Subject: Walking robot toy for next season

Hello,

We are an injection moulder working mostly for other brands, and we want a toy of our own to keep our presses busy. It is a humanoid space robot for children from three years that walks, speaks Russian and flashes lights. Its right forearm ends in a torch. We plan 100,000 a year. It sells at the cheap end of the toy shelf, so cost decides most questions.

Standing with its arms down, it must fit a display opening 220 mm high and 190 mm wide. With cells it should weigh no more than 400 g. It runs on three alkaline AA cells (4.5 V), each up to 14.5 mm across and 50.5 mm long. A child must not be able to reach them without a tool, and nothing may come loose and get lost when a parent changes them. Our box holds the toy from behind by a twist lock: a flat head 9 by 2 mm on a 3.5 mm neck, reaching 6 mm in.

It should walk at 30 mm/s or more on a smooth indoor floor, and stand on a 10 degree slope with its arms in any position. Each arm should turn through at least 100 degrees at the shoulder and stay where it is put.

Children will hold the feet while it tries to walk, and that must not ruin the drive. They will also push and lean on it: allow for 50 N on a foot, in any direction, without breakage. It must pass EN 71-1 and EN IEC 62115.

We assemble by hand, with screwdrivers, cement, soldering irons and small bench presses. We have no plastic welding equipment. Our tool room is slow at moulds with side movements, so please use them only where a straight pull can't do the job.

Regards,
Product manager

## Design

**What the brief asks of the mechanism**

Three demands pull against each other. The toy must walk at 30 mm/s, stand on a 10 degree slope, and take 50 N on a foot, all at a low price. That points to one motor, few moving axes, and moulded parts except where a load rules plastic out.

**How it walks**

Real steps would lift one foot at a time. With the feet 64 mm apart and 39 mm wide, the inner edge of a sole lies about 12 mm from the middle. The mass centre is about 105 mm up, so the body would have to lean almost 7 degrees sideways at each step, on further driven axes. Driven wheels in the feet would need a motor or shaft past each ankle, and the legs would be idle.

Instead the legs swing in opposite phase and the feet stay on the floor. Each foot has two wheels, and a pawl on the rear one lets it roll forward only. The foot swinging back grips, and the body moves ahead.

A foot fixed to its leg would tilt 8 degrees and lift one wheel 48 × sin 8° = 6.7 mm. A loose ankle fails too: when the legs pass each other both ankles lie on one line, and the body falls over it. So a levelling link runs down inside each leg, 15 mm ahead of the hip and ankle axes, and keeps the sole parallel to the body.

**Stride and gearing**

Hip to ankle is 67 mm. An eccentric with 3 mm throw works in a fork 21.8 mm from the hip, so the leg swings asin(3/21.8) = 7.9 degrees each way. One crank turn moves the body 4 × 67 × sin 7.9° = 37 mm. A 130-size motor turns at about 7,000 rpm under this load, and 120:1 gives 58 rpm, or 36 mm/s.

Two gear stages would need about 11:1 each. With nine teeth of module 0.5 that is a wheel some 50 mm across, while the gear case has 32 mm of depth between cells and chest. Three stages fit: 10:45, 9:48 and 9:45. Acetal runs on nylon at every mesh.

**Held feet**

The motor stalls at about 2 mN m, which is 0.002 × 120 × 0.7 = 0.17 N m at the crank. Walking takes an estimated 0.015 N m. Between them sits a sprung clutch with 35 degree ramps, meant to slip at 0.08 N m. At mid-stroke that is 0.08/0.003 = 27 N at the fork and about 9 N at the ankle. Near dead centre the crank locks itself, the clutch can't slip, and the fork takes the whole push.

**50 N on a foot**

On the toe, 50 N acts 46 mm ahead of the ankle and puts 50 × 46/15 = 153 N into the link. The link is glass-filled nylon, 3.6 by 5.2 mm, and buckles at roughly π² × 6000 × 20.2/67² = 270 N. It hangs on a 4 mm steel rod, 19.4 mm outside the gear case, and bends it with 153 × 19.4/6.28 = 470 MPa. Soft steel would stay bent, so both rods across the hips are cold headed from 23MnB4 and hardened to class 10.9. Each has a small collar shut in between case and lid.

Pushed along the floor, the foot loads the fork with 50 × 67/21.8 = 154 N. Its front prong sees an estimated 170 MPa, and damp glass-filled nylon gives only about 110. The rockers that carry the forks are therefore die-cast in zinc alloy ZP5, which yields at about 230 MPa.

Each rocker carries its leg on a sleeve and a stud. These sit 7.6 mm apart and take 50 × 67/7.6 = 440 N each, which would twist the 2 mm plate between them with about 450 MPa. A web thickens it there to 4.6 mm, up to the leg's face. The twist is then 440 × 6.5/27 = 106 MPa, where the alloy yields at about 130 in shear, and the stud bends with 440 × 4.2/13.3 = 139 MPa.

**Cells in the back**

Cells in the legs would need leads flexing at the hips once a second, and three don't divide between two legs. Side by side in the back they take a bay 44 mm wide. The cover hooks over the bay's frame at the top and has one screw at the bottom. The screw's neck slides in a thin nut pressed into the cover, so it stays there when undone. A keyhole in the cover takes the box's lock.

The cells draw the upper body's mass centre rearward, to an estimated 6.4 mm behind the torso's seam in the worst arm pose. Uphill on 10 degrees it moves back by another 105 × tan 10° = 18.5 mm, and play in the linkage adds about 2 mm. Together that is 27 mm, but with the legs side by side the rear axles sit only 25 mm behind the seam.

**Shells and arms**

Torso, head, shoulders, arms and legs are pairs of white ABS shells, 1.8 mm thick, closed by 2.3 mm tapping screws, since there is no welding. Each pair parts where it is widest, so most features draw straight. Slides remain at a few places, such as the cover's hooks, the pin holes in the feet and the groove round the torch muzzle.

Each shoulder has a hollow stub trapped between the torso halves. A rubber pad squeezed by 0.6 mm holds the arm with an estimated 0.06 N m, against about 0.008 N m from the arm's weight. A quarter-ring lug keeps the stub in and stops it after 120 degrees.

**Other processes**

At 100,000 a year moulds pay for all plastic pieces. The case and its lid are ABS, the motor's pinion and the eccentrics acetal, tyres TPE. The rockers come from a zinc die caster, and draw straight along the hip. Contacts are stamped from strip and nickel plated. The crank shaft is turned from bar, because it needs only grooves and two flats. Motor, speaker, switch, lamps, pins, clips and screws are bought.

**Board and leads**

One board beside the gearbox carries the speech controller, motor transistor, polarity diode and a 0.5 A resettable fuse. Cells and motor have 1.5 mm plugs, lamps and speaker 1.25 mm ones, so a lamp can't be put on the cells. The torch leads pass through the right shoulder's stub and the face lamp's go up the neck. None enters the legs.

**Assembly and service**

1. Gearbox, feet, legs, arms and head are built as units.
2. The rear torso takes contacts, gearbox, board and speaker. The legs slide on the rods from outside, with one screw each.
3. Head and arms are laid in, the leads are plugged, and the front closes with four screws.

The same four screws open it for repair; two of them lie under the cells.

**Check against the brief**

The model doesn't yet have the changes called for below: its rear axles and heels are still too far forward, and its front wheels have no brake.

- Display opening 220 by 190 mm: met, about 200 by 168 mm with the arms down. Raised arms reach about 210 mm.
- 400 g: estimated 374 g (torso 59, gearbox 51, electrics 12, head 10, arms 58, legs 66, feet 48, cells 70). To be weighed.
- Three AA cells behind a tool, screw captive: met. The bay is 44 mm wide for 3 × 14.5 = 43.5 mm, and has 52.5 mm between its contacts for 50.5 mm.
- Box lock: met with the legs side by side, by a slot of 9.4 by 2.3 mm, a 4 mm eye and 7 mm of depth for the lock's 6. At the end of a stride a heel stands 33.5 + 9.2 = 42.7 mm behind the seam, past the boss, so the box must leave room for it or the legs be set before packing.
- 30 mm/s: 36 mm/s calculated, or 33 if each step loses a full ratchet tooth (π × 12/24 = 1.6 mm), before play, wheel slip and the front wheels' brake. To be tested; if these cost more than 3 mm/s, the gearing must be made faster.
- 10 degree slope: missed. Facing uphill the toy stands on an estimated 10 degrees, but play in the linkage lets the body lean back and leaves about 9. Facing downhill it rolls away, because the pawls let the wheels turn forward. Before release the rear axles and heels must move back, by about 4 mm to leave some margin. The heel has to be drawn anew for that, with the pawl's room and the inside corners beside the ankle. The keyhole's boss must then grow by 1 mm, as the heels would reach 33.5 + 4 = 37.5 mm behind the seam and its face lies at 37.3 mm. The front wheels also need a light brake, which will cost some speed. It must hold 0.374 × 9.81 × sin 10° = 0.64 N at the floor, or 0.32 N at each front tyre. Its form, and how much more it may drag before the walk suffers, are still to be worked out and tried. So is tipping forward with the arms raised: the front axles lie 23 mm ahead of the seam, and slope and play take 18.5 + 2 mm of that.
- Speech, flashing lights and torch: speaker and three lamps are provided, but the board's controller, transistor, diode and fuse aren't drawn, and the Russian speech must still be programmed. To be tested.
- Arm travel of 100 degrees: met, 120. Staying put: to be tested.
- Held feet: to be tested, above all near dead centre.
- 50 N on a foot: link, rods and rockers hold by the estimate. The ABS round the studs and pins has yet to be calculated, and the whole is to be tested. The rocker is the part to watch: its front prong sees 170 of the zinc's 230 MPa, and its web 106 of 130 in shear. Pushed sideways, a foot can bend the hip rod with up to 50 × 88/6.28 = 700 MPa, where class 10.9 yields at 900.
- EN 71-1 and EN IEC 62115: to be tested.
- Side movements only where needed: to be confirmed with the tool room.
- Cost: not costed. The hardened rods, the zinc rockers, the wheel brakes and the number of moulds are the items to watch.

design.py (build123d, millimetres) builds the pieces and their assembly, and ends with product, the parts list, where each made piece names the folder of its shop programs. Its other words: bodies: what moves as one, the first standing still; joins: how the copies of a body hold; joints: a tree, each at 0 in the pose drawn; stops: copies that meet at the end of a range; loops: pins that close a linkage; couples: gears, screws, belts and cables; followers: pushed along until they touch; rolls: how it runs on the floor; cables: drawn only; order: each copy with the way it comes from, and how far; show: about six seconds of the product at work; along: threaded on before the wire is fixed; yearly: how many are made in a year; spec: the ratings, loads, sizes and flows of such a product; drives: what moves each axis; tools: tool points with their payload. Part 1 of 4:

FILE: design.py
"""Toy walking robot with a torch arm. It faces +y; its right hand is at +x."""

import functools
import math
from bisect import bisect
from itertools import accumulate

from build123d import *


# Mouldings
WALL = 1.8  # shells
DRAFT = 1.0
RIB_DRAFT = 0.75
SHUT_DRAFT = 3  # edges of openings along which the mould's halves shut
CORNER_R = 0.75  # inside corners between walls
PLAY = 0.2  # between mouldings, and in their running fits
RIB_T, LEAD_IN = 1.1, 0.4
LINE_W, LINE_DEPTH = 0.7, 0.4  # engraved panel lines
OFF_SEAM = 0.3  # a sculpted body is widest this far from its seam

# Tapping screw 2.3 x 8 and its bosses
SCREW_D, SCREW_L, SCREW_HEAD_D, SCREW_HEAD_H = 2.3, 8, 4.4, 1.9
PILOT_D, PILOT_DEPTH, CLEAR_D, WELL_D = 1.8, 5.6, 2.5, 4.6
BOSS_D, WELL_BOSS_D, SPIGOT, SCREW_SEAT = 4.6, 7.2, 1, 3  # the head bears SCREW_SEAT from the joint face
PEG_D, PEG_L = 2, 2  # locating pegs

CRANK_TURN = 20  # from mid-stroke, where the legs pass each other
RIGHT_ARM_TURN, LEFT_ARM_TURN = -3.5, -17

# Torso. A level: y, then the half outline's bottom z, half widths at belt, waist, ribs, armpit and shoulder, corner z, crown z, corner blend
BACK_Y = -30.3
CHEST_SEAM = (0, 105, 25.2, 25.2, 27.4, 29.4, 29.6, 163.6, 168, 4)
CHEST_REAR = [CHEST_SEAM, (-13, 106, 24.9, 24.9, 26, 27.8, 27.9, 163.4, 167.8, 3), (BACK_Y, 107, 24.6, 24.6, 24.7, 24.8, 24.8, 163.1, 167.4, 0.8)]
CHEST_FRONT = [CHEST_SEAM, (7, 105.2, 23.2, 23.4, 26.3, 28.6, 28.8, 163.2, 167.6, 5), (14, 105.5, 18.7, 19.5, 23.4, 26.5, 26.8, 162.3, 166.6, 6),
               (20, 106, 14.2, 14.7, 18, 22, 22.5, 160, 164, 6), (23.5, 107, 10.8, 11.3, 13.5, 17, 17.5, 156, 159, 6)]
# A pelvis level: y, crotch z, half width, z where it flares, half width at the belt
PELVIS_SEAM = (0, 77, 12.2, 98.5, 22)
PELVIS_REAR = [PELVIS_SEAM, (-12, 77.8, 12.1, 98.8, 20), (-20, 79.8, 12, 99.2, 16.5), (-24.3, 83.5, 10.8, 99.5, 13.5), (-26.6, 88, 9, 100, 11)]
PELVIS_FRONT = [PELVIS_SEAM, (10, 78, 12.05, 98.8, 19), (16, 81, 11.9, 99.2, 15), (20.5, 87, 11.2, 99.5, 12.5), (23, 93, 9, 100, 10)]
BELT_TOP, BELT_RISE, PANEL_RISE = 112, 0.8, 0.4
FLANK_PANEL = [(1, 112), (-26, 113, 0), (-29, 128, 8), (-29, 149, 8), (-24, 161, 0), (1, 161.5)]  # y, z, blend
RIB_PANEL = [(1, 125), (-19, 126, 3), (-26, 133, 5), (-27, 144, 5), (-24, 154.5, 1), (1, 156)]
FLANK_PAD = [(20, 112.5, 0), (25.6, 112.5, 0), (28.2, 115.5, 1.5), (28.4, 134, 0), (20, 134, 0)]  # x, z, blend: carries the vents and the slider
FLANK_PAD_Y = {-1: 9.4, 1: 4.8}  # behind and before the seam
VENT_ZS, VENT_H, VENT_L = (122, 126, 130), 1.9, 7.4
SHOULDER_Z, COLLAR_R, COLLAR_X = 149, 17, 31
BULKHEAD_X, BULKHEAD_HALF = {-1: (21.8, 23.4), 1: (22.2, 24)}, 8.8  # inner shoulder bearing behind and before the seam
NECK_HALF, NECK_FLANGE_HALF, NECK_FLANGE_Z = 6.5, 8.8, (162.1, 163.6)
FLANK_SCREW = (27, 137)  # x, z
BAY_SCREW = (19.3, 111.8)  # under the cells
HIP_SLOT_REAR = [(1, 83.3, 0), (-18.9, 84.4, 3), (-18.9, 93.5, 3), (1, 94.6, 0)]  # y, z, blend
HIP_SLOT_FRONT = [(-1, 83.7, 0), (2.5, 84, 0), (9.6, 85.4, 1.5), (9.6, 90.6, 1.5), (2.5, 92, 0), (-1, 92.3, 0)]
SEAT_LINE = [(0, 83.5, 5), (4.5, 87.5, 3), (6.5, 93, 0), (0, 93, 0)]  # shield on the seat: x, z, blend
SEAT_PANEL = [(0, 80.8, 6), (7.4, 86.5, 4), (8.4, 96, 2), (10, 104, 0), (0, 104, 0)]  # round the shield and the cover's tab
BELT_STRAP, BELT_STRAP_Y = (24.6, 25.9, 107.9, 110.2), (-6, -28.6)  # on each flank: x0, x1, z0, z1
FLANK_CORES = [(116.5, 125.2, 24.3, -20, 24.2), (126.4, 132.8, 25.5, -22, 24.4), (142, 156, 27.2, -25, 24.9), (157, 161.2, 26.2, -22, 24.9)]  # beside the bay: z0, z1, outer x at the mouth, floor y, outer x there
BAY_WALL_X, CORE_MOUTH_Y = 23, -7
THRUST_RIB = (10.1, 11.2, 94.7, 96.2)  # in the pelvis, keeps a rocker on its rod and eccentric: x0, x1, z0, z1
WIRE_D, WIRE_SLOT, CELL_LEAD_FORKS, CHEST_LEAD_FORK = 0.7, 1.6, [(-17, 122), (-17, 146)], (-12.2, 17, 126)  # x, z on the back of the bay; x, y, z in the chest
WIRE_SHELVES, WIRE_SHELF_Z, WIRE_SHELF_Y = [(-24, -8.4), (8.4, 14)], 116.6, 4  # x0, x1: in the chest, they keep the leads off the eccentrics
BREASTPLATE, BREASTPLATE_Y = [(0, 125, 4), (17, 135, 3), (19, 154, 3), (8, 159, 3), (0, 157, 0)], (19, 30)
CHEST_LAMP_Z, CHEST_WINDOW = 143.5, [(0, -5, 1.5), (6.5, -1.5, 1.5), (6.5, 4.5, 1.5), (0, 4.5, 0)]
BELLY_RIB_ZS = (115.5, 119.5, 123.5)

# Cell bay for three IEC LR6 (AA) cells
CELL_D, CELL_L, CELL_PITCH, CELL_Y = 14.3, 50.3, 14.5, -22.6
BAY_HALF, BAY_Z, BAY_FLOOR_Y, BAY_BACK_Y = 22, (107.4, 161), -15.3, -13.5
CONTACT_T, CONTACT_HALF, CONTACT_H, CONTACT_TAIL, BARB = 0.4, 5.8, 10.8, (3.2, 4.9), 0.2
BRIDGE_HALF, TAIL_EYE_D, TAIL_EYE_Y = CONTACT_HALF + CELL_PITCH / 2, 1, -3.3
CONTACT_GAP = (BAY_Z[0] + 0.15 + CONTACT_T, BAY_Z[1] - 0.15 - CONTACT_T)
CELL_SPRING_D, CELL_SPRING_WIRE, CELL_SPRING_FREE = 4.5, 0.35, 4.9
CELL_SPRING_L = CONTACT_GAP[1] - CONTACT_GAP[0] - CELL_L

# Battery cover
COVER_HALF, COVER_T, COVER_Z = 22.9, 1.6, (106.2, 163.4)
COVER_Y = BACK_Y - COVER_T
HOOK_X, HOOK_W, HOOK_Y = 14, 7.5, (-27.7, -26.6)
HOOK_LIP_Z = BAY_Z[1] + 0.3  # the frame is relieved at each hook, so that it passes over a cell of the full IEC length of 50.5
TANK_X, TANK_FLAT = 11.8, 0.46  # the tanks are flattened to this share of their width
TANK = [(0, 116.3, 0), (6.6, 116.3, 0.8), (7.7, 123.2, 0), (7.2, 123.5, 0), (7.7, 127.3, 0), (6.6, 127.5, 0), (6.6, 155.3, 0), (7.2, 155.9, 0), (6.5, 156.7, 0),
        (6.4, 157.8, 0), (6.8, 158.4, 0), (6, 159, 0), (4.6, 162.3, 3), (0, 162.3, 0)]  # radius, z, blend
TANK_BUTTON_Z, TANK_BUTTON_D = 149.3, 8.4
LADDER_ZS, HOSE_Z, COVER_BELT_Z = (153.6, 156.4, 159.2), 145.4, 109.6
KEY_Z, KEY_BOSS_D, KEY_FACE_Y, KEY_SLOT, KEY_EYE_D = 134.5, 13.4, -37.3, (9.4, 2.3), 4
LEAD_SLOT = (7.4, 16.2, 110.8, 112.6)  # x0, x1, z0, z1
COVER_DRAFT = 5  # of its edge, and of the step down to its tab
TAB_Z, TAB_HALF, TAB_FACE_Y, TAB_BACK_Y, TAB_FLOOR_Y, TAB_SEAT_Y = 98.4, 4.1, -29.6, -27, -25.4, -27.6
TAB_POCKET = [(0, 93.2, 4), (5.9, 94.2, 2), (5.9, 106.1, 0), (0, 106.1, 0)]  # x, z, blend
KEEPER_AF, KEEPER_T = 4, 1  # ISO 4035 M2 in the cover's tab: the screw's neck slides in it and its thread stops on it
COVER_SCREW_D, COVER_SCREW_L, COVER_SCREW_NECK_D, COVER_SCREW_THREAD = 2, 8, 1.4, 2.8
INSERT_D, INSERT_L, INSERT_Y, INSERT_WELL_D = 3, 4, TAB_FLOOR_Y + 3, 3.6  # the undone thread lies free in the well

# Head. A row: height, x0, x1, y0, y1; the last row is closed by a dome
HEAD = [(164, -12.3, 12.3, -10.4, 13), (167, -14.8, 14.8, -12.8, 16.6), (172, -17.2, 17.2, -15, 20.2), (198.2, -18, 18, -15.7, 21.5)]
HEAD_DOME, HEAD_FULL, CHIN_Z, HEAD_SCREW_Z = 19, (2.35, 2.2), 166.6, 186.5
HEAD_BAND_ZS, HEAD_BEAD = (183.9, 187.1), 0.35
HEAD_LINES = [[(9.2, 183.9), (9.2, 175), (12, 172), (12.3, 166)], [(9.3, 187.1), (9.3, 192), (8.6, 198)]]  # x, z
CREST = [(-9.5, 193.5, 0), (-3.8, 199.6, 1.5), (0, 199.9, 0), (7.5, 199, 4), (14.5, 191, 0), (10, 189.5, 0), (0, 193, 0)]  # y, z, blend
CREST_END = [(0, 188, 0), (7.4, 188, 0), (6, 196.5, 1), (3.6, 200.4, 0), (0, 200.4, 0)]  # x, z, blend
EAR_Z, EAR_X = 181.6, 19
EAR = [(0, 0.25, 0), (1.2, 0.25, 0), (5.7, 0, 1.6), (7.2, -3.6, 0), (0, -3.6, 0)]  # radius, height, blend
EAR_DIMPLE = [(0, -1, 0), (2.2, -1, 1.2), (4.2, 0.7, 0), (0, 0.7, 0)]  # in the right ear
FACE_Y, FACE_Z, VISOR_Z, VISOR = 16, 174.3, 179.4, [(0, -2.8, 0), (8, -3.4, 2), (9.6, 3.1, 1.5), (0, 3.1, 0)]
GLASS_T, GLASS_H, GLASS_TUBE, VISOR_FLANGE, CHEST_FLANGE = 1.2, 3.9, 1.6, 1.1, 2.2  # visor and chest window
BEZEL_W, BEZEL_H = 1.8, GLASS_H - WALL + 0.5  # a rim of the shell stands above each and takes a fall

# Shoulder shells, from the shoulder axis
DOME = [(0, 31.2, 0), (5, 31.2, 0), (17.8, 31.8, 1.5), (21.8, 36.5, 4), (22.5, 46, 6), (16, 55.5, 5), (8, 61, 0), (0, 61, 0)]  # radius, x, blend
BALL = (51, -6)  # x, z of the upper arm's top
LIP_SLANT, LIP_UP, FLOOR_BACK, FLOOR_T = 29, 2.2, 2, 2.4  # the face that the arm leaves
LIP = [(0, 0.9, 0), (17.2, -0.3, 4.6), (18.3, -5, 0), (19.5, -5.3, 0.8), (20.2, -6.6, 0), (27, -11.5, 0), (27, -40, 0), (0, -40, 0)]  # radius, height, blend
LOBE, LOBE_Z = [(0, 31.7, 0), (19.2, 32.6, 4.2), (19.9, 41, 4.2), (0, 42.4, 0)], -3.6  # under the arm
BUTTONS, BUTTON_RISE = [(42.3, 5.4, 8.2), (39.9, -2.7, 5.8), (37.6, -9.6, 4.6)], 0.7  # x, z, diameter
DOME_SCREW, DOME_PEG = (48.8, 13.2), (36.5, -13)  # x, z
STUB_R, STUB_BORE_R, STUB_MOUTH_R, STUB_END_X, LUG_R, LUG_X = 5.5, 2, 3.2, 22.1, 8.7, (24.3, 28.6)
STUB_BACKING = [(32, 10), (32.7, 10), (34.8, 6.5), (34.8, -6.5), (32.7, -10), (32, -10)]  # x, z: stiffens the dome's wall behind the stub
ARM_RANGE = (-20, 100)
FRICTION_PAD, FRICTION_PAD_X, PAD_SQUEEZE = (3.8, 5, 3), 26.5, 0.6  # holds about 0.06 N m; the arm's weight asks 0.008

# Arm, from the elbow: x along the forearm, z to its front
UPPER_R, UPPER_L, UPPER_SLOPE, UPPER_PLAN = 7.5, 17, 43, -38
TENON_PLAN, TENON_ROLL, SEAM_PLAN = -57, 60, -33
TENON_R, TENON_FLANGE_R, TENON_FLANGE_T, TENON_BORE_R = 7.2, 9, 1.5, 4.3  # hexagon neck
FOREARM = [(0, 0.2, 0), (6.9, 0.4, 0), (8.4, 4, 2), (12.6, 5.8, 2), (13.8, 9.3, 0), (15.2, 10, 1), (18.4, 26, 14), (15.4, 42, 0), (0, 42.6, 0)]  # radius, x, blend
CUFF = [(0, 41, 0), (15, 41, 0), (16.4, 42.4, 0.6), (15.8, 47.6, 1.2), (0, 48.7, 0)]
WRIST_X, CUFF_X = 42, 48
ARM_DISC_X, ARM_DISC_Y, ARM_SCREW_X, ARM_PEG_X = 25.6, 18.7, 31, 13
ARM_DISC = [(0, -0.8, 0), (3.2, -0.8, 0), (3.8, 0, 0), (4.9, 0, 0.5), (5.6, -2.7, 0), (0, -2.7, 0)]
ARM_ARROW = [(16.5, 0), (16.5, 2.4), (23, 3), (30, 2.4), (32.8, 4), (34.2, 1.8), (38, 0)]  # x, half height
ARM_PANELS = [(9, 12.6, 3, 0.9), (13.2, 26.4, 4.5, 0.3), (27.1, 36.5, 4.5, 0.3)]  # behind the forearm: x0, x1, half width, rise
ELBOW_RIB, ELBOW_RIB_RISE = (6.6, 11.6, -1.2, 1.2), 0.7  # on the seam: x0, x1, z0, z1
TORCH_LEAD_FORK = (ARM_SCREW_X, -6, 1.5)
FIST_HALF, FINGER_TIPS = (8.2, 10), (65, 66, 66, 65.5)
MUZZLE_R, MUZZLE_END, MUZZLE_NECK_R, MUZZLE_FLANGE_R = 15.6, 53, 11, 12.8
MUZZLE_BACK, MUZZLE_FACE, FIST_BACK = WRIST_X - WALL - 1.45, WRIST_X + 0.35, CUFF_X - WALL - 1.55
LENS_R, LENS_SEAT, LENS_TOP, SCALLOPS, TORCH_LAMP_X = 14, 51, 59, 14, 48.8
SIGHT_PLAN = [(11.5, 1.5, 0), (17, 4.6, 1), (33, 5.4, 1), (41.8, 4.6, 0)]  # x, half width, blend
SIGHT_TOP, SIGHT_Z = [(9, 16.9), (30.5, 23), (31.5, 21.2), (37, 23.2), (43.5, 18.5)], 14.3  # x, z

# Right leg, standing straight. A row: height, y0, y1, x0, x1
# The body's centre of mass lies between the hip and the link's rod in every pose of the arms, so its weight takes up the play of both.
HIP_Y, HIP_Z, ANKLE_Z, LINK_OFFSET = -8, 88, 21, 15
SEAM = [(-13, 34.6), (65, 28), (HIP_Z, 22.3), (125, 22.3)]  # z, x: where the halves meet
THIGH = [(63, -9.8, 21.3, 16.6, 38.2), (68, -10.5, 21.5, 15.6, 37.6), (76, -12.4, 21.3, 14, 35.8), (102.5, -16.3, 17.2, 12.9, 34)]
THIGH_DOME, THIGH_FULL = 14, (3.1, 2.9)
THIGH_HEM = [(-20, 68.6), (-6, 69.2), (1, 71.5), (9, 69), (15, 65), (28, 64.5)]  # y, z
KNEE = [(50, -8.6, 13.6, 19.6, 37.2), (62, -8.8, 13.8, 18.6, 36.6), (76, -9, 14, 17.6, 33.6)]
CALF = [(19, -24.8, 15.5, 15.6, 48.8), (30, -24.9, 14.6, 15.6, 49), (39, -24.3, 13.6, 16.4, 46.6), (47.5, -19.4, 14.6, 16.8, 41.2), (54, -13.3, 17.2, 16.8, 38.8), (62, -10.2, 21.6, 17.4, 38.6)]
CALF_FULL = (3.1, 2.7)
CALF_TOP = [(-20, 55.3), (-6, 55.6), (2, 54.5), (9, 56.5), (16, 60.5), (28, 56.5)]  # y, z
SKIRT = [(-32, 27.8), (-24.2, 26.8), (-21.6, 24.2), (-17.6, 21.9), (-12, 24), (5, 26), (9.5, 29), (12.5, 33), (22, 34.5)]
CALF_LINES = [[(-26, 47.6), (0, 46.8), (9, 48.2), (19, 51.5)], [(-28, 39.2), (0, 38), (9, 39), (19, 41.5)]]  # y, z
HEEL_ARCHES = [(12.5, 40.5, 0.5), (8.5, 36, 0.9), (5, 32.2, 1.3)]  # half width, peak, rise
KNEE_BLOCK, KNEE_BLOCK_X = [(-12.9, 64.8, 0.8), (-12.9, 54.5, 6), (-6, 53, 0), (-3, 53, 0), (-3, 64.8, 0)], 8.2
KNEE_LUG, KNEE_LUG_X = [(-11, 63, 0), (-11, 70, 1.5), (-8, 70, 0), (-8, 63, 0)], 4.2
LEG_SPLAY = 6
KNEE_DISCS, ANKLE_DISCS = [(42.5, -1.3, 63.6), (12.2, -1, 61.6)], [(52.4, -4.2, 23.4), (12.4, -5.2, 21.8)]  # centres of the outer and inner faces
KNEE_DISC = [(0, -0.2, 0), (2.4, -0.2, 0), (2.8, -0.7, 0), (3.3, 0, 0), (4.6, 0, 0), (6.5, -1.8, 0), (8, -13.2, 0), (0, -13.2, 0)]  # radius, height, blend
ANKLE_DISC = [(0, -0.5, 0), (4.4, -0.6, 0), (5, -1.1, 0), (5.7, 0, 0), (7.2, 0, 0), (10.4, -2.3, 0), (11.4, -6, 0), (0, -6, 0)]
DISC_FLUTES, FLUTE_W, FLUTE_DEPTH = 10, 0.5, 0.3  # across the bevels of the knee and ankle discs
ANKLE_DISC_ROOT = [(0, -3), (10, -3), (11.6, -6.3), (12.5, -11.6), (0, -11.6)]
THIGH_PAD_AT, THIGH_PAD_LEAN, THIGH_PAD_TURN = (39.4, -1.6, 86.3), 13, 20
THIGH_PAD = [(-3, 11, 3), (-3, 0, 3), (-4.4, -11.5, 4), (4.4, -11.5, 4), (3, 0, 3), (3, 11, 3)]
THIGH_RIBS = (7.7, 4.9, 2.1, -0.7)
STUD = (-15.5, 89)  # y, z of the screw that holds the leg on its rocker
STUD_D, STUD_BOSS_D, STUD_END_X, STUD_WELL_D, STUD_PILOT_D, LEG_INNER_X = 5, 7.8, 20.6, 6, 2, 12.6
SLEEVE_D, SLEEVE_BOSS_D = 7, 9.4  # the rocker's bearing on the hip rod; with the stud it dowels the leg
THIGH_SCREW_X, THIGH_SCREW_L = 23.8, 10
CALF_SCREW, LEG_PEG = (-16, 43), (16, 73)  # y, z
ROD_D, ROD_L, ROD_CHAMFER, ROD_COLLAR_D, ROD_END_PLAY = 4, 57.4, 0.7, 5, 0.5
FOOT_PIN_D, ANKLE_PIN_L, LINK_PIN_L, ANKLE_BOSS_D = 3, 30, 22, 6.4
LINK_X, LINK_T, LINK_W, LINK_EYE_D, LINK_TOE_D, LINK_FUNNEL = 27, 3.6, 5.2, 7.8, 6.6, 0.7

# Foot, about its own middle. A level: z, heel y, heel corner x and y, half width at arch and ball, toe corner x and y, toe y
FOOT_X, SOLE_Z = 32, (2.5, 4.5)
WELT = [(SOLE_Z[1], -34.2, 16.4, -30.4, 19.6, 19.7, 16.4, 34.6, 38.8), (14, -33.8, 16, -30, 19.2, 19.3, 16, 34.2, 38.4)]
WELT_TOP = [(-40, 13), (-29, 12.8), (-26.6, 10.2), (-8, 9.4), (12, 9.4), (45, 7.5)]  # y, z
UPPER = [(SOLE_Z[1], -33.3, 15.6, -29.6, 18.8, 18.9, 15.7, 33.9, 38), (14, -32.3, 14.8, -28.7, 18, 18.1, 15, 33, 37),
         (23, -29.6, 12.6, -26.4, 15.6, 15.6, 13, 29.5, 32.8), (30.5, -24, 8.5, -21.5, 11, 11, 8.6, 21, 23)]
UPPER_TOP = [(-40, 22), (-28, 22), (-24.5, 19), (-21, 15, 0.5), (-10, 14.2), (7, 17), (11.3, 25.5), (15, 29.6), (22, 32), (45, 32)]
HUMP = [(6, -25.6, 10, -23.4, 11.7, 11.6, 10, 13, 14), (20, -23.6, 9.4, -21.6, 11.4, 11.3, 9.6, 12.7, 13.7), (26, -21.4, 8, -19.4, 10.4, 9.8, 8.2, 12, 13), (29.5, -18, 6, -16.2, 8.4, 8, 6.4, 11.4, 12.4)]
SCOOP_X, SCOOP_Y, SCOOP_R, ANKLE_GAP = 12.2, -4.6, 12.8, 12
WHEEL_YS = (-25, 23)
WHEEL_D, TYRE_W, HUB_D, HUB_SLEEVE_D, HUB_HALF, TREADS = 12, 7, 8.4, 4.2, 5.9, 24
AXLE_Z = WHEEL_D / 2 - 0.05
WINDOW_HALF, WINDOW_X = 5.5, (-TYRE_W / 2 - 0.6, HUB_HALF + 0.2)  # in the sole
RATCHET_TEETH, RATCHET_R, RATCHET_X = 24, (4.3, 5), 3.6
HUB_GATE, HUB_GATE_D, GATE_POCKET = (2.8, 0), 2.2, 0.6  # sunk in the ratchet's face, so that its vestige clears the sole
PAWL_AT, PAWL_X, BEARING_X = (-15.5, 8.3), (3.9, 5.9), (6.15, 7.7)
AXLE_END_PLAY = 0.7
SOLE_SCREWS, SOLE_SEAT_Z = [(-4, -14), (-4.5, 13)], 7.5

# Gearbox. Places are y, z
# Tooth force opens each mesh by the play of its bearings (0.1, 0.1, 0.23), so the centres are drawn in; the contact ratio then stays over 1.1.
BACKLASH, PINION_TIP = 0.14, 0.85
STAGES = [(10, 45, 0.35, 0.5, 0.05), (9, 48, 0.45, 0.5, 0.05), (9, 45, 0.45, 0.6, 0.1)]  # pinion, wheel, profile shift, module, centres drawn in by
RATIO = math.prod(wheel / pinion for pinion, wheel, *_ in STAGES)
CENTRES = [module * (pinion + wheel) / 2 - drawn_in for pinion, wheel, _, module, drawn_in in STAGES]
CRANK, THROW, ECCENTRIC_D, JOURNAL_D = (3.5, 106.5), 3, 12.4, 6
CRANK_D, CRANK_FLAT = 3.5, 0.5  # the flats lie square to the throw, so each eccentric goes on one way only
TRAIN_ANGLES = (90, 99, 67)  # crank to second gear, to first gear, to motor
PIN_D, PIN_L = 2, 16  # gear shafts and wheel axles
AXLE_SEAT_Z = AXLE_Z + PIN_D / 2 + 0.05
PIN_SEAT_D, PIN_SLOT_L = 2.05, 2.4  # in the lid: a hole for the second gear's shaft, and for the first's a slot that points at it
CASE_Z = (83.4, 159)
CASE = [(-12.4, CASE_Z[0], 4.6), (11.8, CASE_Z[0], 4.6), (12, 91, 2), (19.6, 98, 4), (19.6, 152, 3), (15.5, CASE_Z[1], 2), (-12.4, CASE_Z[1], 1.5)]
CASE_HALF, CASE_WALL, CASE_SPLIT, CASE_SEAT, GEAR_BAY_X = 7.6, 1.5, 3.1, 1, 12.2
CASE_INNER = CASE_HALF - CASE_WALL
CASE_RIBS = {-1: (-12.55, 132, 150), 1: (19.75, 123.5, 129)}  # behind and before it: y, z0, z1
CASE_CRADLE, CASE_SADDLE_X, CASE_RIB_T = {-1: (3, -12.55), 1: (1.6, 12.1)}, 6.2, 1.25  # ribs under it: inner x, y of their upright; ribs on top of it: inner x
CASE_SCREWS = [(HIP_Y + LINK_OFFSET / 2, HIP_Z), (15.2, 133.6), (-8, 150.5)]
ROD_BOSS_D = 8.2
WIRE_HOOK = [(19, 135.4), (23.2, 135.4), (23.2, 140.2), (20.8, 140.2), (20.8, 139.4), (22.1, 138.9), (22.1, 136.5), (19, 136.5)]  # holds the leads that cross the case
EAR_SCREW, EAR_Y = (12.3, 118.6), (-8.5, -6)  # x, z of the screws that hold the gearbox
OUTPUT_X, SECOND_X, FIRST_X, PINION_X = (-0.9, 0.4, 2.9), (-0.3, 3.5, 5.5), (3.2, 8.5, 10.5), (8, 11.8)  # along x: where hubs and teeth begin and end
CLUTCH_R, CLUTCH_X, CLUTCH_TEETH, CLUTCH_TOOTH, CLUTCH_RAMP = 6.5, (1.1, 2.9), 10, 0.6, 35
CLUTCH_SPRING_D, CLUTCH_SPRING_WIRE, CLUTCH_SPRING_FREE = 5.8, 0.65, 6.2
JOURNAL_X, ROCKER_X = 5.6, (7.8, 9.8)
CLUTCH_SPRING_L = JOURNAL_X + OUTPUT_X[0]
CLIP_D, CLIP_T, CLIP_GROOVE_D, CLIP_GROOVE_W = 6, 0.6, 2.3, 0.7  # DIN 6799 2.3
CRANK_HALF, CRANK_CHAMFER, CLIP_GROOVE_X = 11.5, 0.45, ROCKER_X[1] + CLIP_T
CRANK_FLATS = [(-CRANK_HALF, 0.1 - JOURNAL_X), (CLUTCH_X[0] - 0.1, CRANK_HALF)]  # the output gear runs on the round between them
FORK_HALF, FORK_TIP_HALF, FORK_KNEE = 12, 8.6, 16  # the front prong is widest FORK_KNEE from the hip, and its back swings just clear of the links' rod

# Bought electrics
MOTOR_RPM = 7000  # walking, on the 3.9 V that diode, fuse and cells leave it
MOTOR_D, MOTOR_FLATS, MOTOR_L, MOTOR_CAP, MOTOR_TABS, MOTOR_SHAFT_L, MOTOR_BOSS = 20.1, 15.1, 25, 5, 3, 9, (6.1, 1.6)
SPEAKER_D = 28  # outside diameter
SPEAKER_H = 5  # depth over all
SPEAKER_RIM = 2  # width of the gasket on the rim
SPEAKER_RIM_H = 0.6  # gasket thickness
SPEAKER_TRAY = 2.6  # basket depth, rim to floor
SPEAKER_FLOOR = 22  # diameter of the basket's floor
SPEAKER_CUP = 13.5  # magnet cup diameter
SPEAKER_VENT = 2.2  # vents in the floor
SPEAKER_X, SPEAKER_Z = 19.5, 129
BOARD_X, BOARD_Z, BOARD_T = (-23.1, -8), (115.9, 139.8), 1.2
BOARD_SCREW, BOARD_PEG = (-10.8, 130.5), (-10.8, 137)  # x, z
SWITCH_AT, SWITCH_BODY, SWITCH_LEVER, SWITCH_TRAVEL = (-18.25, 121.8), (8.6, 4.5, 4.4), (2, 1.5, 4), 2
SWITCH_PINS, SWITCH_LEGS, SWITCH_HOLE, SWITCH_LEG_HOLE = (-2, 0, 2), (-4.1, 4.1), 0.9, 1.5
BOARD_TOP = -SWITCH_BODY[2] / 2  # the sockets face the open side of the rear torso
BOARD_BACK = BOARD_TOP - BOARD_T
SLIDER_X, SLIDER_Z, SLIDER_KNOB = 26.2, 121, (3.6, 3, 6.2)
SLIDER_PLATE, SLIDER_T, SLIDER_BEVEL = (5.2, 8.2), 1.2, 0.7
SIGNAL_SERIES, POWER_SERIES = (1.25, 0.5, (4.25, 3.2, 4.2)), (1.5, 0.7, (4.5, 3.5, 4.5))  # Molex PicoBlade and JST ZH, 2-way: pitch, hole, body; neither mates with the other
POWER_LEADS, SIGNAL_LEADS, PLUG_TOP = ("cells", "motor"), ("chest lamp", "speaker", "face lamp", "torch"), 5.7
SERIES = dict.fromkeys(POWER_LEADS, POWER_SERIES) | dict.fromkeys(SIGNAL_LEADS, SIGNAL_SERIES)
SOCKET_XS, SOCKET_ZS = (-20.8, -15.4), (128.4, 132.9, 137.3)
SOCKETS = dict(zip(("cells", "chest lamp", "motor", "speaker", "face lamp", "torch"), ((x, z) for z in SOCKET_ZS for x in SOCKET_XS)))
BOARD_HOLES = [(*BOARD_SCREW, CLEAR_D), (*BOARD_PEG, PEG_D + 0.1), *((SWITCH_AT[0], SWITCH_AT[1] + z, d) for zs, d in ((SWITCH_PINS, SWITCH_HOLE), (SWITCH_LEGS, SWITCH_LEG_HOLE)) for z in zs),
               *((x + k * SERIES[name][0] / 2, z, SERIES[name][1]) for name, (x, z) in SOCKETS.items() for k in (-1, 1))]


def sin(degrees):
    return math.sin(math.radians(degrees))


def cos(degrees):
    return math.cos(math.radians(degrees))


def tan(degrees):
    return math.tan(math.radians(degrees))


def polar(centre, radius, degrees):
    return centre[0] + radius * cos(degrees), centre[1] + radius * sin(degrees)


def bearing(start, end):
    return math.degrees(math.atan2(end[1] - start[1], end[0] - start[0]))


HIP, LEVEL_ROD = (HIP_Y, HIP_Z), (HIP_Y + LINK_OFFSET, HIP_Z)
ROD_SEATS = [(HIP, CASE_HALF), (LEVEL_ROD, CASE_HALF)]
SECOND = polar(CRANK, CENTRES[2], TRAIN_ANGLES[0])
FIRST = polar(SECOND, CENTRES[1], TRAIN_ANGLES[1])
MOTOR = polar(FIRST, CENTRES[0], TRAIN_ANGLES[2])
FORK_ANGLE, FORK_L = bearing(HIP, CRANK), math.dist(HIP, CRANK)
HIP_SWING = math.degrees(math.asin(THROW / FORK_L))
BALL_AT = Vector(-cos(UPPER_SLOPE) * cos(UPPER_PLAN), -cos(UPPER_SLOPE) * sin(UPPER_PLAN), sin(UPPER_SLOPE)) * UPPER_L
TENON = Plane(BALL_AT, x_dir=(-sin(TENON_PLAN), cos(TENON_PLAN), 0), z_dir=(cos(TENON_PLAN), sin(TENON_PLAN), 0))  # in the arm
ARM_SEAT = Plane((BALL[0], 0, BALL[1]), x_dir=(-sin(LIP_SLANT), 0, -cos(LIP_SLANT)), z_dir=(cos(LIP_SLANT), 0, -sin(LIP_SLANT)))  # in the shoulder
ALONG_X = Plane((0, 0, 0), x_dir=(0, 0.6, 0.8), z_dir=(1, 0, 0))


# ---------------------------------------------------------------- Drafted and sculpted solids
# An outline is a list of (a, b) or (a, b, blend); on_x, on_y and on_z say where it lies at height h.

def on_x(h, a, b):
    return Vector(h, a, b)


def on_y(h, a, b):
    return Vector(a, h, b)


def on_z(h, a, b):
    return Vector(a, b, h)


def on_leg(h, a, b):
    return Vector(b, a, h)


def on_plane(plane):
    return lambda h, a, b: plane.from_local_coords((a, b, h))


def rect(a0, a1, b0, b1, blend=0):
    return [(a0, b0, blend), (a1, b0, blend), (a1, b1, blend), (a0, b1, blend)]


def flipped(points, side):
    return [(side * a, *rest) for a, *rest in points]


def both(half):
    """A half outline and its mirror image; a point on the middle of a straight edge is dropped."""
    whole = [*half, *((-a, *rest) for a, *rest in half[::-1] if a)]
    return [p for k, p in enumerate(whole) if p[0] or p[1] != whole[k - 1][1]]


def closed(line, level):
    """The area between an open line and a level."""
    return [*line, (line[-1][0], level), (line[0][0], level)]


def normals(points):
    pairs = list(zip(points, [*points[1:], points[0]]))
    turn = math.copysign(1, sum(p[0] * q[1] - q[0] * p[1] for p, q in pairs))
    return [Vector(p[1] - q[1], q[0] - p[0]).normalized() * turn for p, q in pairs], turn


def inset(points, gaps):
    """The outline moved inward by a gap, or by one for each side."""
    gaps = gaps if isinstance(gaps, list) else [gaps] * len(points)
    inward, turn = normals(points)
    out = []
    for k, (a, b, *blend) in enumerate(points):
        m, n, gap = inward[k - 1], inward[k], (gaps[k - 1] + gaps[k]) / 2
        cross = m.cross(n).Z
        move = (m + n) * (gap / (1 + m.dot(n)))
        if abs(cross) > 0.7:
            move = Vector(gaps[k - 1] * n.Y - gaps[k] * m.Y, gaps[k] * m.X - gaps[k - 1] * n.X) / cross
        out.append((a + move.X, b + move.Y, *(r and max(r - gap * cross * turn / (1 + m.dot(n)), 0.2) for r in blend)))
    return out


def outline(points, h, on):
    spots, blends = [on(h, *p[:2]) for p in points], [p[2] if len(p) > 2 else 0 for p in points]

    def toward(k, j):
        way = spots[j] - spots[k]
        return spots[k] + way.normalized() * blends[k] * min(1, 0.94 * way.length / max(blends[k] + blends[j], 0.01))

    edges = []
    for k in range(len(points)):
        ahead = (k + 1) % len(points)
        if blends[k]:
            edges.append(Edge.make_bezier(toward(k, k - 1), spots[k], toward(k, ahead)))
        edges.append(Edge.make_line(toward(k, ahead), toward(ahead, k)))
    return Wire(edges)


def pad(points, root, tip, on=on_z, draft=DRAFT):
    """An outline drawn from root to tip, narrowing by the draft (widening, if that is negative)."""
    if not draft:
        return Solid.extrude(Face(outline(points, root, on)), on(tip, 0, 0) - on(root, 0, 0))
    return Solid.make_loft([outline(points, root, on), outline(inset(points, abs(tip - root) * tan(draft)), tip, on)], True)


def spindle(points, middle, reach, on, draft=DRAFT):
    """A pad to both sides of a seam."""
    ends = inset(points, reach * tan(draft))
    return Solid.make_loft([outline(ends, middle - reach, on), outline(points, middle, on), outline(ends, middle + reach, on)], True)


def rounded_tip(block, way, radius=CORNER_R):
    """As a room, it leaves no sharp corner between floor and wall."""
    return block.fillet(radius, block.faces().sort_by(Axis((0, 0, 0), way))[-1].edges())


def post(d, at, root, tip, on=on_z, draft=0):
    """A round pad."""
    place, length = Plane(on(root, *at), z_dir=on(tip, 0, 0) - on(root, 0, 0)).rotated((0, 0, 0)), abs(tip - root)
    place = Plane(place.origin, x_dir=place.x_dir * 0.8 + place.y_dir * 0.6, z_dir=place.z_dir)
    return Solid.make_cone(d / 2, d / 2 - length * tan(draft), length, place) if draft else Solid.make_cylinder(d / 2, length, place)


def turned(profile, plane, wall=0.0):
    """A profile of (radius, height, blend) revolved about the plane's normal; with a wall, the room inside it."""
    if wall:
        profile = inset(profile, [wall if p[0] or q[0] else 0 for p, q in zip(profile, [*profile[1:], profile[0]])])
        profile = [(r if r > 0.5 else 0, *rest) for r, *rest in profile]
    face = Face(outline(profile, 0, lambda h, a, b: plane.from_local_coords((a, h, b))))
    return Solid.revolve(face, 360, Axis(plane.origin, plane.z_dir))


def bore(d, at, mouth, end, on=on_z, draft=0, lead=LEAD_IN, before=0.3):
    """A hole with a lead-in at its mouth; it is d across at its end, and wider toward the mouth by the draft."""
    depth, place = abs(end - mouth), Plane(on(mouth, *at), z_dir=on(end, 0, 0) - on(mouth, 0, 0))
    r = d / 2 + depth * tan(draft)
    return turned([(0, -before), (r + lead, -before), (r + lead, 0), (r, lead), (d / 2, depth), (0, depth)], Plane(place.origin, x_dir=place.x_dir * 0.8 + place.y_dir * 0.6, z_dir=place.z_dir))


def wire_fork(a, b, tip, root, on):
    """A rib, slotted at its tip, into which leads are pressed; it lies along the outline's a."""
    half, way = WIRE_SLOT / 2, math.copysign(1, root - tip)
    rib = pad(rect(a - half - 1.5, a + half + 1.5, b - RIB_T / 2, b + RIB_T / 2), tip, root, on, -RIB_DRAFT)
    return rib - pad(rect(a - half - 0.05, a + half + 0.05, b - 2, b + 2), tip - way, tip + way * 2.8, on, RIB_DRAFT)


def stroke(line, root, tip, on, width=LINE_W):
    """A narrow strip along an open line."""
    ways = [(Vector(*q) - Vector(*p)).normalized() for p, q in zip(line, line[1:])]
    across = [(m + n).normalized().cross(Vector(0, 0, width / 2)) for m, n in zip([ways[0], *ways], [*ways, ways[-1]])]
    sides = [[(a + side * v.X, b + side * v.Y) for (a, b), v in zip(line, across)] for side in (1, -1)]
    return pad(sides[0] + sides[1][::-1], root, tip, on, 0)


def eased(rows, count, sizes):
    """Rows at even steps, on curves that pass through the given ones and never overshoot them."""
    steps = [math.hypot(b[0] - a[0], max(abs(v - u) for u, v in zip(a[1:sizes], b[1:sizes]))) for a, b in zip(rows, rows[1:])]
    rates = [[(v - u) / h for u, v in zip(a, b)] for a, b, h in zip(rows, rows[1:], steps)]
    slopes = [rates[0], *([2 * p * q / (p + q) if p * q > 0 else 0 for p, q in zip(a, b)] for a, b in zip(rates, rates[1:])), rates[-1]]
    out = []
    for i in range(count):
        s, k = i * sum(steps) / (count - 1), 0
        while k < len(steps) - 1 and s > steps[k]:
            s, k = s - steps[k], k + 1
        t, h = s / steps[k], steps[k]
        out.append([(1 + 2 * t) * (1 - t) ** 2 * a + t * (1 - t) ** 2 * h * p + t * t * (3 - 2 * t) * b + t * t * (t - 1) * h * q for a, b, p, q in zip(rows[k], rows[k + 1], slopes[k], slopes[k + 1])])
    return out


def stack(levels, on, wall=0.0, count=5):
    """A smooth solid through levels of (h, outline). With a wall: the room inside it, open at the first level; a negative wall adds a layer."""
    rows = eased([(h, *(v for p in points for v in p)) for h, points in levels], 49, None)
    shapes = [(r[0], [tuple(r[i:i + 3]) for i in range(1, len(r), 3)]) for r in rows]
    top, way = levels[-1][0], math.copysign(1, levels[-1][0] - levels[0][0])
    if wall:
        moved = []
        for k, (h, points) in enumerate(shapes):
            (h0, below), (h1, above) = shapes[max(k - 1, 0)], shapes[min(k + 1, len(shapes) - 1)]
            shifts = [Vector(*q[:2]) - Vector(*p[:2]) for p, q in zip(below, above)]
            leans = [n.dot(u + v) / 2 / (h1 - h0) for n, u, v in zip(normals(points)[0], shifts, [*shifts[1:], shifts[0]])]
            if way * (top - h) > wall:
                moved.append((h, inset(points, [wall * min(math.hypot(1, lean), 2) for lean in leans])))
        shapes = [*moved[:-1], (top - way * wall, moved[-1][1])]
    picks = [shapes[round(i * (len(shapes) - 1) / (count - 1))] for i in range(count)]
    return Solid.make_loft([outline(points, h, on) for h, points in picks], count == 2)


def section(h, a0, a1, b0, b1, seam, full, on):
    """A rounded outline, widest on the seam and drafted from there. full: 2 is an ellipse, 3 fuller, for each side."""
    a, half, edges = (a0 + a1) / 2, (a1 - a0) / 2, []
    for rise, power in ((b1 - seam, full[1]), (b0 - seam, full[0])):
        lean = min(tan(1.5) * abs(rise), 0.6 * half)
        ups = [abs(sin(k)) ** (2 / power) if 0 < k < 180 else 0 for k in range(181)]
        fine = [(a + (half - lean * up) * math.copysign(abs(cos(k)) ** (2 / power), cos(k)), seam + rise * up) for k, up in enumerate(ups)]
        run = [0, *accumulate(map(math.dist, fine, fine[1:]))]
        spots = [(bisect(run, s := run[-1] * k / 10) - 1, s) for k in range(1, 10)]
        points = [fine[0], *([p + (q - p) * (s - run[i]) / (run[i + 1] - run[i]) for p, q in zip(fine[i], fine[i + 1])] for i, s in spots), fine[-1]]
        ways = [on(0, -lean, way * rise).normalized() * (run[-1] / 10) for way in (1, -1)]
        edges.append(Edge.make_spline([on(h, *p) for p in points], ways, parameters=list(range(11)), scale=False))
    return Wire(edges)


def body(rows, full, seam, on, wall=0.0, dome=0.0, count=12):
    """A smooth solid through rows of (h, a0, a1, b0, b1), its last row closed by a dome of that height; with a wall, the room inside it."""
    def lean(k, i):
        before, after = rows[max(k - 1, 0)], rows[min(k + 1, len(rows) - 1)]
        return 0 if dome and k == len(rows) - 1 else (after[i] - before[i]) / (after[0] - before[0])

    rows = [(r[0], *(r[i] + wall * math.hypot(1, lean(k, i)) * (1 if i % 2 else -1) for i in range(1, 5))) for k, r in enumerate(rows)]
    if dome:
        h, a0, a1, b0, b1 = rows.pop()
        a, b = (a0 + a1) / 2, seam(h) + OFF_SEAM
        for turn in range(0, 85, 7):
            f = cos(turn)
            rows.append((h - dome + (dome - wall) * sin(turn), a + (a0 - a) * f, a + (a1 - a) * f, b + (b0 - b) * f, b + (b1 - b) * f))
    return Solid.make_loft([section(*r, seam(r[0]) + OFF_SEAM, full, on) for r in eased(rows, count, 5)])


def half_space(way, on=on_y):
    return pad(rect(-120, 120, -120, 220), 0, way * 80, on, 0)


# ---------------------------------------------------------------- Screw joints between two halves
# seat: the height of the joint face; way: the side of it on which this half lies.

def well_boss(at, seat, way, on, reach=30):
    return post(WELL_BOSS_D, at, seat - way, seat + way * reach, on, -RIB_DRAFT)


def well(at, seat, way, on, reach=35):
    """The recess for the other half's spigot, the screw's hole and the well for its head."""
    return [post(BOSS_D + PLAY, at, seat - 2 * way, seat + way * SPIGOT, on), post(CLEAR_D, at, seat, seat + way * (SCREW_SEAT + 1), on),
            post(WELL_D, at, seat + way * SCREW_SEAT, seat + way * reach, on, -RIB_DRAFT)]


def screw_boss(at, seat, way, on, reach=30):
    return post(BOSS_D, at, seat - way * SPIGOT, seat + way * reach, on, -RIB_DRAFT)


def spigot(at, seat, way, on):
    return post(BOSS_D - 0.1, at, seat + way, seat - way * SPIGOT, on)


def pilot(at, mouth, way, on, depth=PILOT_DEPTH + SPIGOT, d=PILOT_D):
    place = Plane(on(mouth, *at), z_dir=on(way, 0, 0))
    return turned([(0, -1), (d / 2 + 0.3, -1), (d / 2 + 0.3, 0), (d / 2 + 0.04, 0.3), (d / 2 + 0.04 - depth * tan(RIB_DRAFT), depth), (0, depth)], place)


def peg(at, seat, way, on):
    return post(PEG_D, at, seat + way, seat - way * PEG_L, on, 2)


def peg_hole(at, seat, way, on):
    return post(PEG_D + 0.1, at, seat - 2 * way, seat + way * (PEG_L + 0.8), on)


# ---------------------------------------------------------------- Torso, in the product's frame

def chest(levels, wall=0.0, hem=0.8):
    return stack([(y, both([(0, low - 0.2, 4), (belt, low, hem), (waist, 113, 4), (ribs, 124, 5), (pit, 137, 6), (arm, 151, 5), (arm - 0.1, top, blend), (0, crown, 22)]))
                  for y, low, belt, waist, ribs, pit, arm, top, crown, blend in levels], on_y, wall, len(levels) + 1)


def pelvis(levels, wall=0.0):
    return stack([(y, both([(0, crotch, 4), (half, crotch + 1.2, 7), (half + 0.1, flare, 1), (wide, 105.5, 0), (wide, 111, 0), (0, 111, 0)]))
                  for y, crotch, half, flare, wide in levels], on_y, wall, 6)


def collar(side, wall=0.0):
    face = COLLAR_X - wall
    return turned([(0, 22), (COLLAR_R - wall, 22), (COLLAR_R - wall, face - 0.7, 0.8), (0, face + 0.2)], Plane((0, 0, SHOULDER_Z), x_dir=(0, 0.6, 0.8), z_dir=(side, 0, 0)))


def torso_fittings(way, wall=0.0):
    """The shoulder collars and the pads on the flanks."""
    flanks = [spindle(flipped(inset(FLANK_PAD, wall), side), 0, FLANK_PAD_Y[way] - wall, on_y) for side in (1, -1)]
    return [collar(1, wall), collar(-1, wall), *flanks]


def belt(levels):
    return chest(levels, -BELT_RISE) & pad([(-40, 90), (40, 90), (40, BELT_TOP - 0.8), (0, BELT_TOP), (-40, BELT_TOP - 0.8)], -40, 40, on_x, 0)


def bulkheads(way):
    return [pad(flipped(rect(*BULKHEAD_X[way], SHOULDER_Z - BULKHEAD_HALF, SHOULDER_Z + BULKHEAD_HALF), side), -way, way * 26, on_y, -RIB_DRAFT) for side in (1, -1)]


def lug_sweep():
    """The room that the shoulders' lugs pass through; its two flat faces are their stops."""
    axis = (0, SHOULDER_Z)
    sector = [axis, polar(axis, 14, ARM_RANGE[0] - 90), (12, SHOULDER_Z - 14), (12, SHOULDER_Z + 14), polar(axis, 14, ARM_RANGE[1])]
    return pad(sector, -35, 35, on_x, 0) & post(2 * (LUG_R + PLAY), axis, -36, 36, on_x)


def torso_openings(way, grow=0.0):
    """What is open toward the seam: neck, shoulder bearings, hip slots, the slider's slot and the vents."""
    neck, knob = NECK_HALF + PLAY + grow, SLIDER_KNOB
    slot = (knob[1] + SWITCH_TRAVEL) / 2 + 0.5 + grow
    cuts = [pad(rect(-neck - 0.35, neck + 0.35, 160, 171), -way, way * neck, on_y, SHUT_DRAFT),
            pad(rect(-33, -24, SLIDER_Z - slot, SLIDER_Z + slot), -way, way * (knob[0] / 2 + PLAY + grow), on_y, 0)]
    for side in (1, -1):
        cuts += [post(2 * (STUB_R + 0.1 + grow), (0, SHOULDER_Z), side * (BULKHEAD_X[way][0] - 0.6), side * 33, on_x),
                 pad(inset(HIP_SLOT_FRONT if way > 0 else HIP_SLOT_REAR, -grow), side * 8, side * 13.5, on_x, 0)]
    if way < 0:
        half = VENT_H / 2 + grow + VENT_L / 2 * tan(SHUT_DRAFT)  # the vents taper about their mean height
        cuts += [pad(rect(24, 32, z - half, z + half), 0.5, -VENT_L - grow, on_y, SHUT_DRAFT) for z in VENT_ZS]
    return cuts


def hook_channels(grow=0.0):
    """The pockets behind the top frame that take the cover's hooks, cored from inside; the upper contact's tail passes through the right one."""
    half, end, mouth = HOOK_W / 2 + PLAY + grow, HOOK_Y[0] - PLAY - grow, BAY_BACK_Y + 1
    lean, roof = ((mouth - end) * tan(draft) for draft in (SHUT_DRAFT, RIB_DRAFT))
    ends = [rect(x - half, x + half, BAY_Z[1] - 0.1 - grow, BAY_Z[1] + 1.8 + grow) for x in (HOOK_X, -HOOK_X)]
    return [Solid.make_loft([outline(inset(edge, [-lean, -lean, -roof, -lean]), mouth, on_y), outline(edge, end, on_y)], True) for edge in ends]


def contact_rows():
    """For each end of the bay: the wall's z, the way into the bay, and the x of the bridging and of the single contact."""
    return [(BAY_Z[0], 1, CELL_PITCH / 2, -CELL_PITCH), (BAY_Z[1], -1, -CELL_PITCH / 2, CELL_PITCH)]


def tail_slot(grow=0.0):
    """For the lower contact's tail."""
    half, (z, _, _, x) = CONTACT_TAIL[0] / 2 + 0.3 + grow, contact_rows()[0]
    return pad(rect(x - half, x + half, z + 0.14 - grow, z + 1.2 + grow), BAY_FLOOR_Y - 0.5, BAY_BACK_Y + 0.5, on_y, 0)


def cell_bay():
    with BuildPart() as bay:
        add(pad(rect(-BAY_HALF, BAY_HALF, *BAY_Z, 2), BACK_Y - 0.5, BAY_FLOOR_Y, on_y, 0.6))
        relief = HOOK_W / 2 + 2 * PLAY
        add([pad(rect(x - relief, x + relief, BAY_Z[1] - 1, HOOK_LIP_Z), HOOK_Y[0], BACK_Y - 0.5, on_y, -DRAFT) for x in (HOOK_X, -HOOK_X)])
        add([pad(rect(x - 0.6, x + 0.6, 116, 152), BAY_FLOOR_Y + 0.5, BAY_FLOOR_Y - 3.5, on_y) for x in (CELL_PITCH / 2, -CELL_PITCH / 2)], mode=Mode.SUBTRACT)
        clips = []  # each holds one edge of a contact in a groove, clear of the cell's end
        for z, way, bridge, single in contact_rows():
            for x, half in ((bridge, BRIDGE_HALF), (single, CONTACT_HALF)):
                for side in (1, -1):
                    shape = [(0, -0.5), (1.5, -0.5), (1.5, 1.65), (-0.6, 1.65), (-0.6, 0.7), (0, 0.7)]
                    clips.append(pad([(x + side * (half + 0.05 + a), z + way * b) for a, b in shape], BAY_FLOOR_Y + 0.5, BAY_FLOOR_Y - 2.6, on_y, 0))
        add(clips, mode=Mode.SUBTRACT)
    return bay.part

def case_ribs(way):
    """They box the gearbox in. The body's weight goes from the roof through the saddle ribs into the case's side walls, and the ears only keep it in place."""
    (y, z0, z1), (x, upright), (low, top) = CASE_RIBS[way], CASE_CRADLE[way], CASE_Z
    ribs = [pad(rect(CASE_SPLIT - RIB_T, CASE_SPLIT - 0.1, z0, z1), y, way * 28, on_y, -RIB_DRAFT)]
    for side in (1, -1):
        cradle = pad(flipped(rect(x, x + CASE_RIB_T, 75, 90), side), -way, way * 28, on_y, -0.5)
        ribs += [cradle - pad(rect(-9, 9, low - 0.3, 95), -2 * way, upright, on_y, 0.5), pad(flipped(rect(CASE_SADDLE_X, CASE_SADDLE_X + CASE_RIB_T, top + 0.1, 170), side), way * (NECK_HALF + 0.5), way * 28, on_y, -0.5),
                 pad(flipped(rect(*THRUST_RIB), side), -way, way * 26, on_y, -0.5)]
    return ribs


def flank_cores():
    """They hollow the flanks beside the cell bay from the seam."""
    return [Solid.make_loft([outline(flipped(rect(BAY_WALL_X, mouth, z0, z1), side), CORE_MOUTH_Y, on_y), outline(flipped(rect(BAY_WALL_X + 0.15, end, z0 + 0.2, z1 - 0.2), side), floor, on_y)], True)
            for z0, z1, mouth, floor, end in FLANK_CORES for side in (1, -1)]


def rear_furniture():
    """Bosses, ribs and holders on the inside of the rear torso."""
    floor, inside, (ear_x, ear_z) = BAY_BACK_Y - 1, BULKHEAD_X[-1][1] - 0.5, EAR_SCREW
    parts = [*bulkheads(-1), *case_ribs(-1), post(7, (0, TAB_Z), INSERT_Y + INSERT_L + 2.4, TAB_FLOOR_Y - 1, on_y, -DRAFT), pad(rect(-7.2, 7.2, 92, 107), TAB_FLOOR_Y + 1.5, BACK_Y, on_y, -DRAFT)]
    gusset = pad([(floor, ear_z - 8), (EAR_Y[0] - 0.3, ear_z - 2), (EAR_Y[0] - 0.3, ear_z + 2), (floor, ear_z + 8)], -20, 20, on_x, 0)
    for side in (1, -1):
        flank, bay = (well_boss((side * x, z), 0, -1, on_y, 24) for x, z in (FLANK_SCREW, BAY_SCREW))
        stops = [pad(flipped(rect(inside, COLLAR_X - 1, SHOULDER_Z + up * 6.6, SHOULDER_Z + up * 8.4), side), 1, -26, on_y, -0.5) for up in (1, -1)]
        parts += [bay, *(part - lug_sweep() for part in (flank, *stops))]
        parts += [pad(flipped(rect(BAY_SCREW[0], 26, BAY_SCREW[1] - 2.8, BAY_SCREW[1] + 2.8), side), -1, floor, on_y, -RIB_DRAFT), post(BOSS_D, (side * ear_x, ear_z), EAR_Y[0], floor, on_y, -RIB_DRAFT),
                  gusset & pad(flipped(rect(ear_x - RIB_T / 2, ear_x + RIB_T / 2, 100, 140), side), EAR_Y[0], floor - 1, on_y, -RIB_DRAFT)]
        seat, half = -STUB_R + PAD_SQUEEZE - FRICTION_PAD[2], FRICTION_PAD[1] / 2 + 0.1
        for x, z0, z1, top, end in ((inside, -0.8, 0.8, seat, -26), (FRICTION_PAD_X + 1, half, half + RIB_T, seat + 1.8, -17), (FRICTION_PAD_X + 1, -half - RIB_T, -half, seat + 1.8, -17)):
            parts.append(pad(flipped(rect(x, COLLAR_X - 1, SHOULDER_Z + z0, SHOULDER_Z + z1), side), top, end, on_y, -0.5))
    edge = BOARD_X[0] + RIB_T  # the board lies on its boss, its peg's post and two ledges
    parts += [*(post(d, at, BOARD_BACK, floor, on_y, -RIB_DRAFT) for d, at in ((BOSS_D, BOARD_SCREW), (PEG_D + 1.2, BOARD_PEG))), peg(BOARD_PEG, BOARD_BACK, -1, on_y),
              pad(rect(-25, edge, 135, 141), BOARD_BACK, floor, on_y, -RIB_DRAFT), pad(rect(edge - 0.2, edge + RIB_T - 0.2, 113, BOARD_Z[0] + RIB_T), BOARD_BACK, floor, on_y, -RIB_DRAFT),
              *(wire_fork(x, z, BAY_BACK_Y + 4, floor, on_y) for x, z in CELL_LEAD_FORKS)]
    rim = SPEAKER_D / 2 + 0.15
    holder = pad(rect(SPEAKER_X - 2.4, SPEAKER_X + 1.3, SPEAKER_Z - rim - 1.4, SPEAKER_Z + rim + 1.4), -0.5, floor, on_y, -RIB_DRAFT)
    return [*parts, holder - post(2 * rim - 4, (0, SPEAKER_Z), 10, 30, on_x)]


@functools.cache
def make_torso_rear():
    with BuildPart() as room:
        add([chest(CHEST_REAR, WALL), pelvis(PELVIS_REAR, WALL), *torso_fittings(-1, WALL)])
        add(pad(rect(-40, 40, BAY_Z[0] - 1.5, 175), BAY_BACK_Y, -40, on_y, -DRAFT), mode=Mode.SUBTRACT)
        add([*flank_cores(), pad(rect(-7, 7, BAY_Z[1] + 1.1, BAY_Z[1] + 3.3), BAY_BACK_Y + 1, -27.5, on_y, RIB_DRAFT)])  # coring beside and above the bay
        add(rear_furniture(), mode=Mode.SUBTRACT)
    with BuildPart() as shell:
        add([chest(CHEST_REAR), pelvis(PELVIS_REAR)])
        add(chest(CHEST_REAR, -PANEL_RISE) & pad(FLANK_PANEL, -40, 40, on_x, 0))
        add([chest(CHEST_REAR, -BELT_RISE) & pad(RIB_PANEL, -40, 40, on_x, 0), belt(CHEST_REAR)])
        add([*torso_fittings(-1), pad(inset(both(TAB_POCKET), -1.3), -23, TAB_FACE_Y - 0.4, on_y), pad(both(SEAT_LINE), -22, -27.4, on_y, 3)])
        add([pelvis(PELVIS_REAR, -PANEL_RISE) & pad(both(SEAT_PANEL), -19, -28, on_y, 3), *(pad(flipped(rect(*BELT_STRAP), side), *BELT_STRAP_Y, on_y, 0.5) for side in (1, -1))])
        add(half_space(-1), mode=Mode.INTERSECT)
        add(room.part, mode=Mode.SUBTRACT)
        add([cell_bay(), pad(rect(-COVER_HALF - PLAY, COVER_HALF + PLAY, 100, 120), BACK_Y, BACK_Y - 3, on_y, 0),
             pad(both(TAB_POCKET), TAB_FLOOR_Y, BACK_Y - 1, on_y, -RIB_DRAFT), pad(rect(-TAB_HALF - PLAY, TAB_HALF + PLAY, 105, BAY_Z[0] + 0.5), -26.8, BACK_Y - 1, on_y, -DRAFT),
             *(pad(rect(x - 2.3, x + 2.3, BAY_Z[1] - 0.5, 168), HOOK_Y[0] - 1.4, BACK_Y - 1, on_y, 0) for x in (HOOK_X, -HOOK_X))], mode=Mode.SUBTRACT)
        add([*torso_openings(-1), *hook_channels(), tail_slot()], mode=Mode.SUBTRACT)
        add(post(SPEAKER_D + 0.3, (0, SPEAKER_Z), 10, 30, on_x) & pad(rect(SPEAKER_X - 1.35, SPEAKER_X + 0.22, 110, 150), 0, -15, on_y, RIB_DRAFT), mode=Mode.SUBTRACT)
        for side in (1, -1):
            add([*well((side * FLANK_SCREW[0], FLANK_SCREW[1]), 0, -1, on_y), *well((side * BAY_SCREW[0], BAY_SCREW[1]), 0, -1, on_y, 20),
                 pilot((side * EAR_SCREW[0], EAR_SCREW[1]), EAR_Y[0], -1, on_y, 6)], mode=Mode.SUBTRACT)
        add(pilot(BOARD_SCREW, BOARD_BACK, -1, on_y, 10), mode=Mode.SUBTRACT)
        add([post(INSERT_WELL_D, (0, TAB_Z), TAB_FLOOR_Y - 1, INSERT_Y, on_y, RIB_DRAFT), post(INSERT_D - 0.05, (0, TAB_Z), TAB_FLOOR_Y, INSERT_Y + INSERT_L + 1, on_y)], mode=Mode.SUBTRACT)  # for the cover screw's insert
    return shell.part


def placed(points, a, b):
    return [(u + a, v + b, *rest) for u, v, *rest in points]


def bezel(window, z, face):
    """A rim round a window in a face that looks along +y, and the opening through both."""
    edge = placed(both(window), 0, z)
    return pad(inset(edge, -BEZEL_W), face - 0.3, face + BEZEL_H, on_y, 5), pad(edge, face - WALL - 1, face + BEZEL_H + 1, on_y, -RIB_DRAFT)
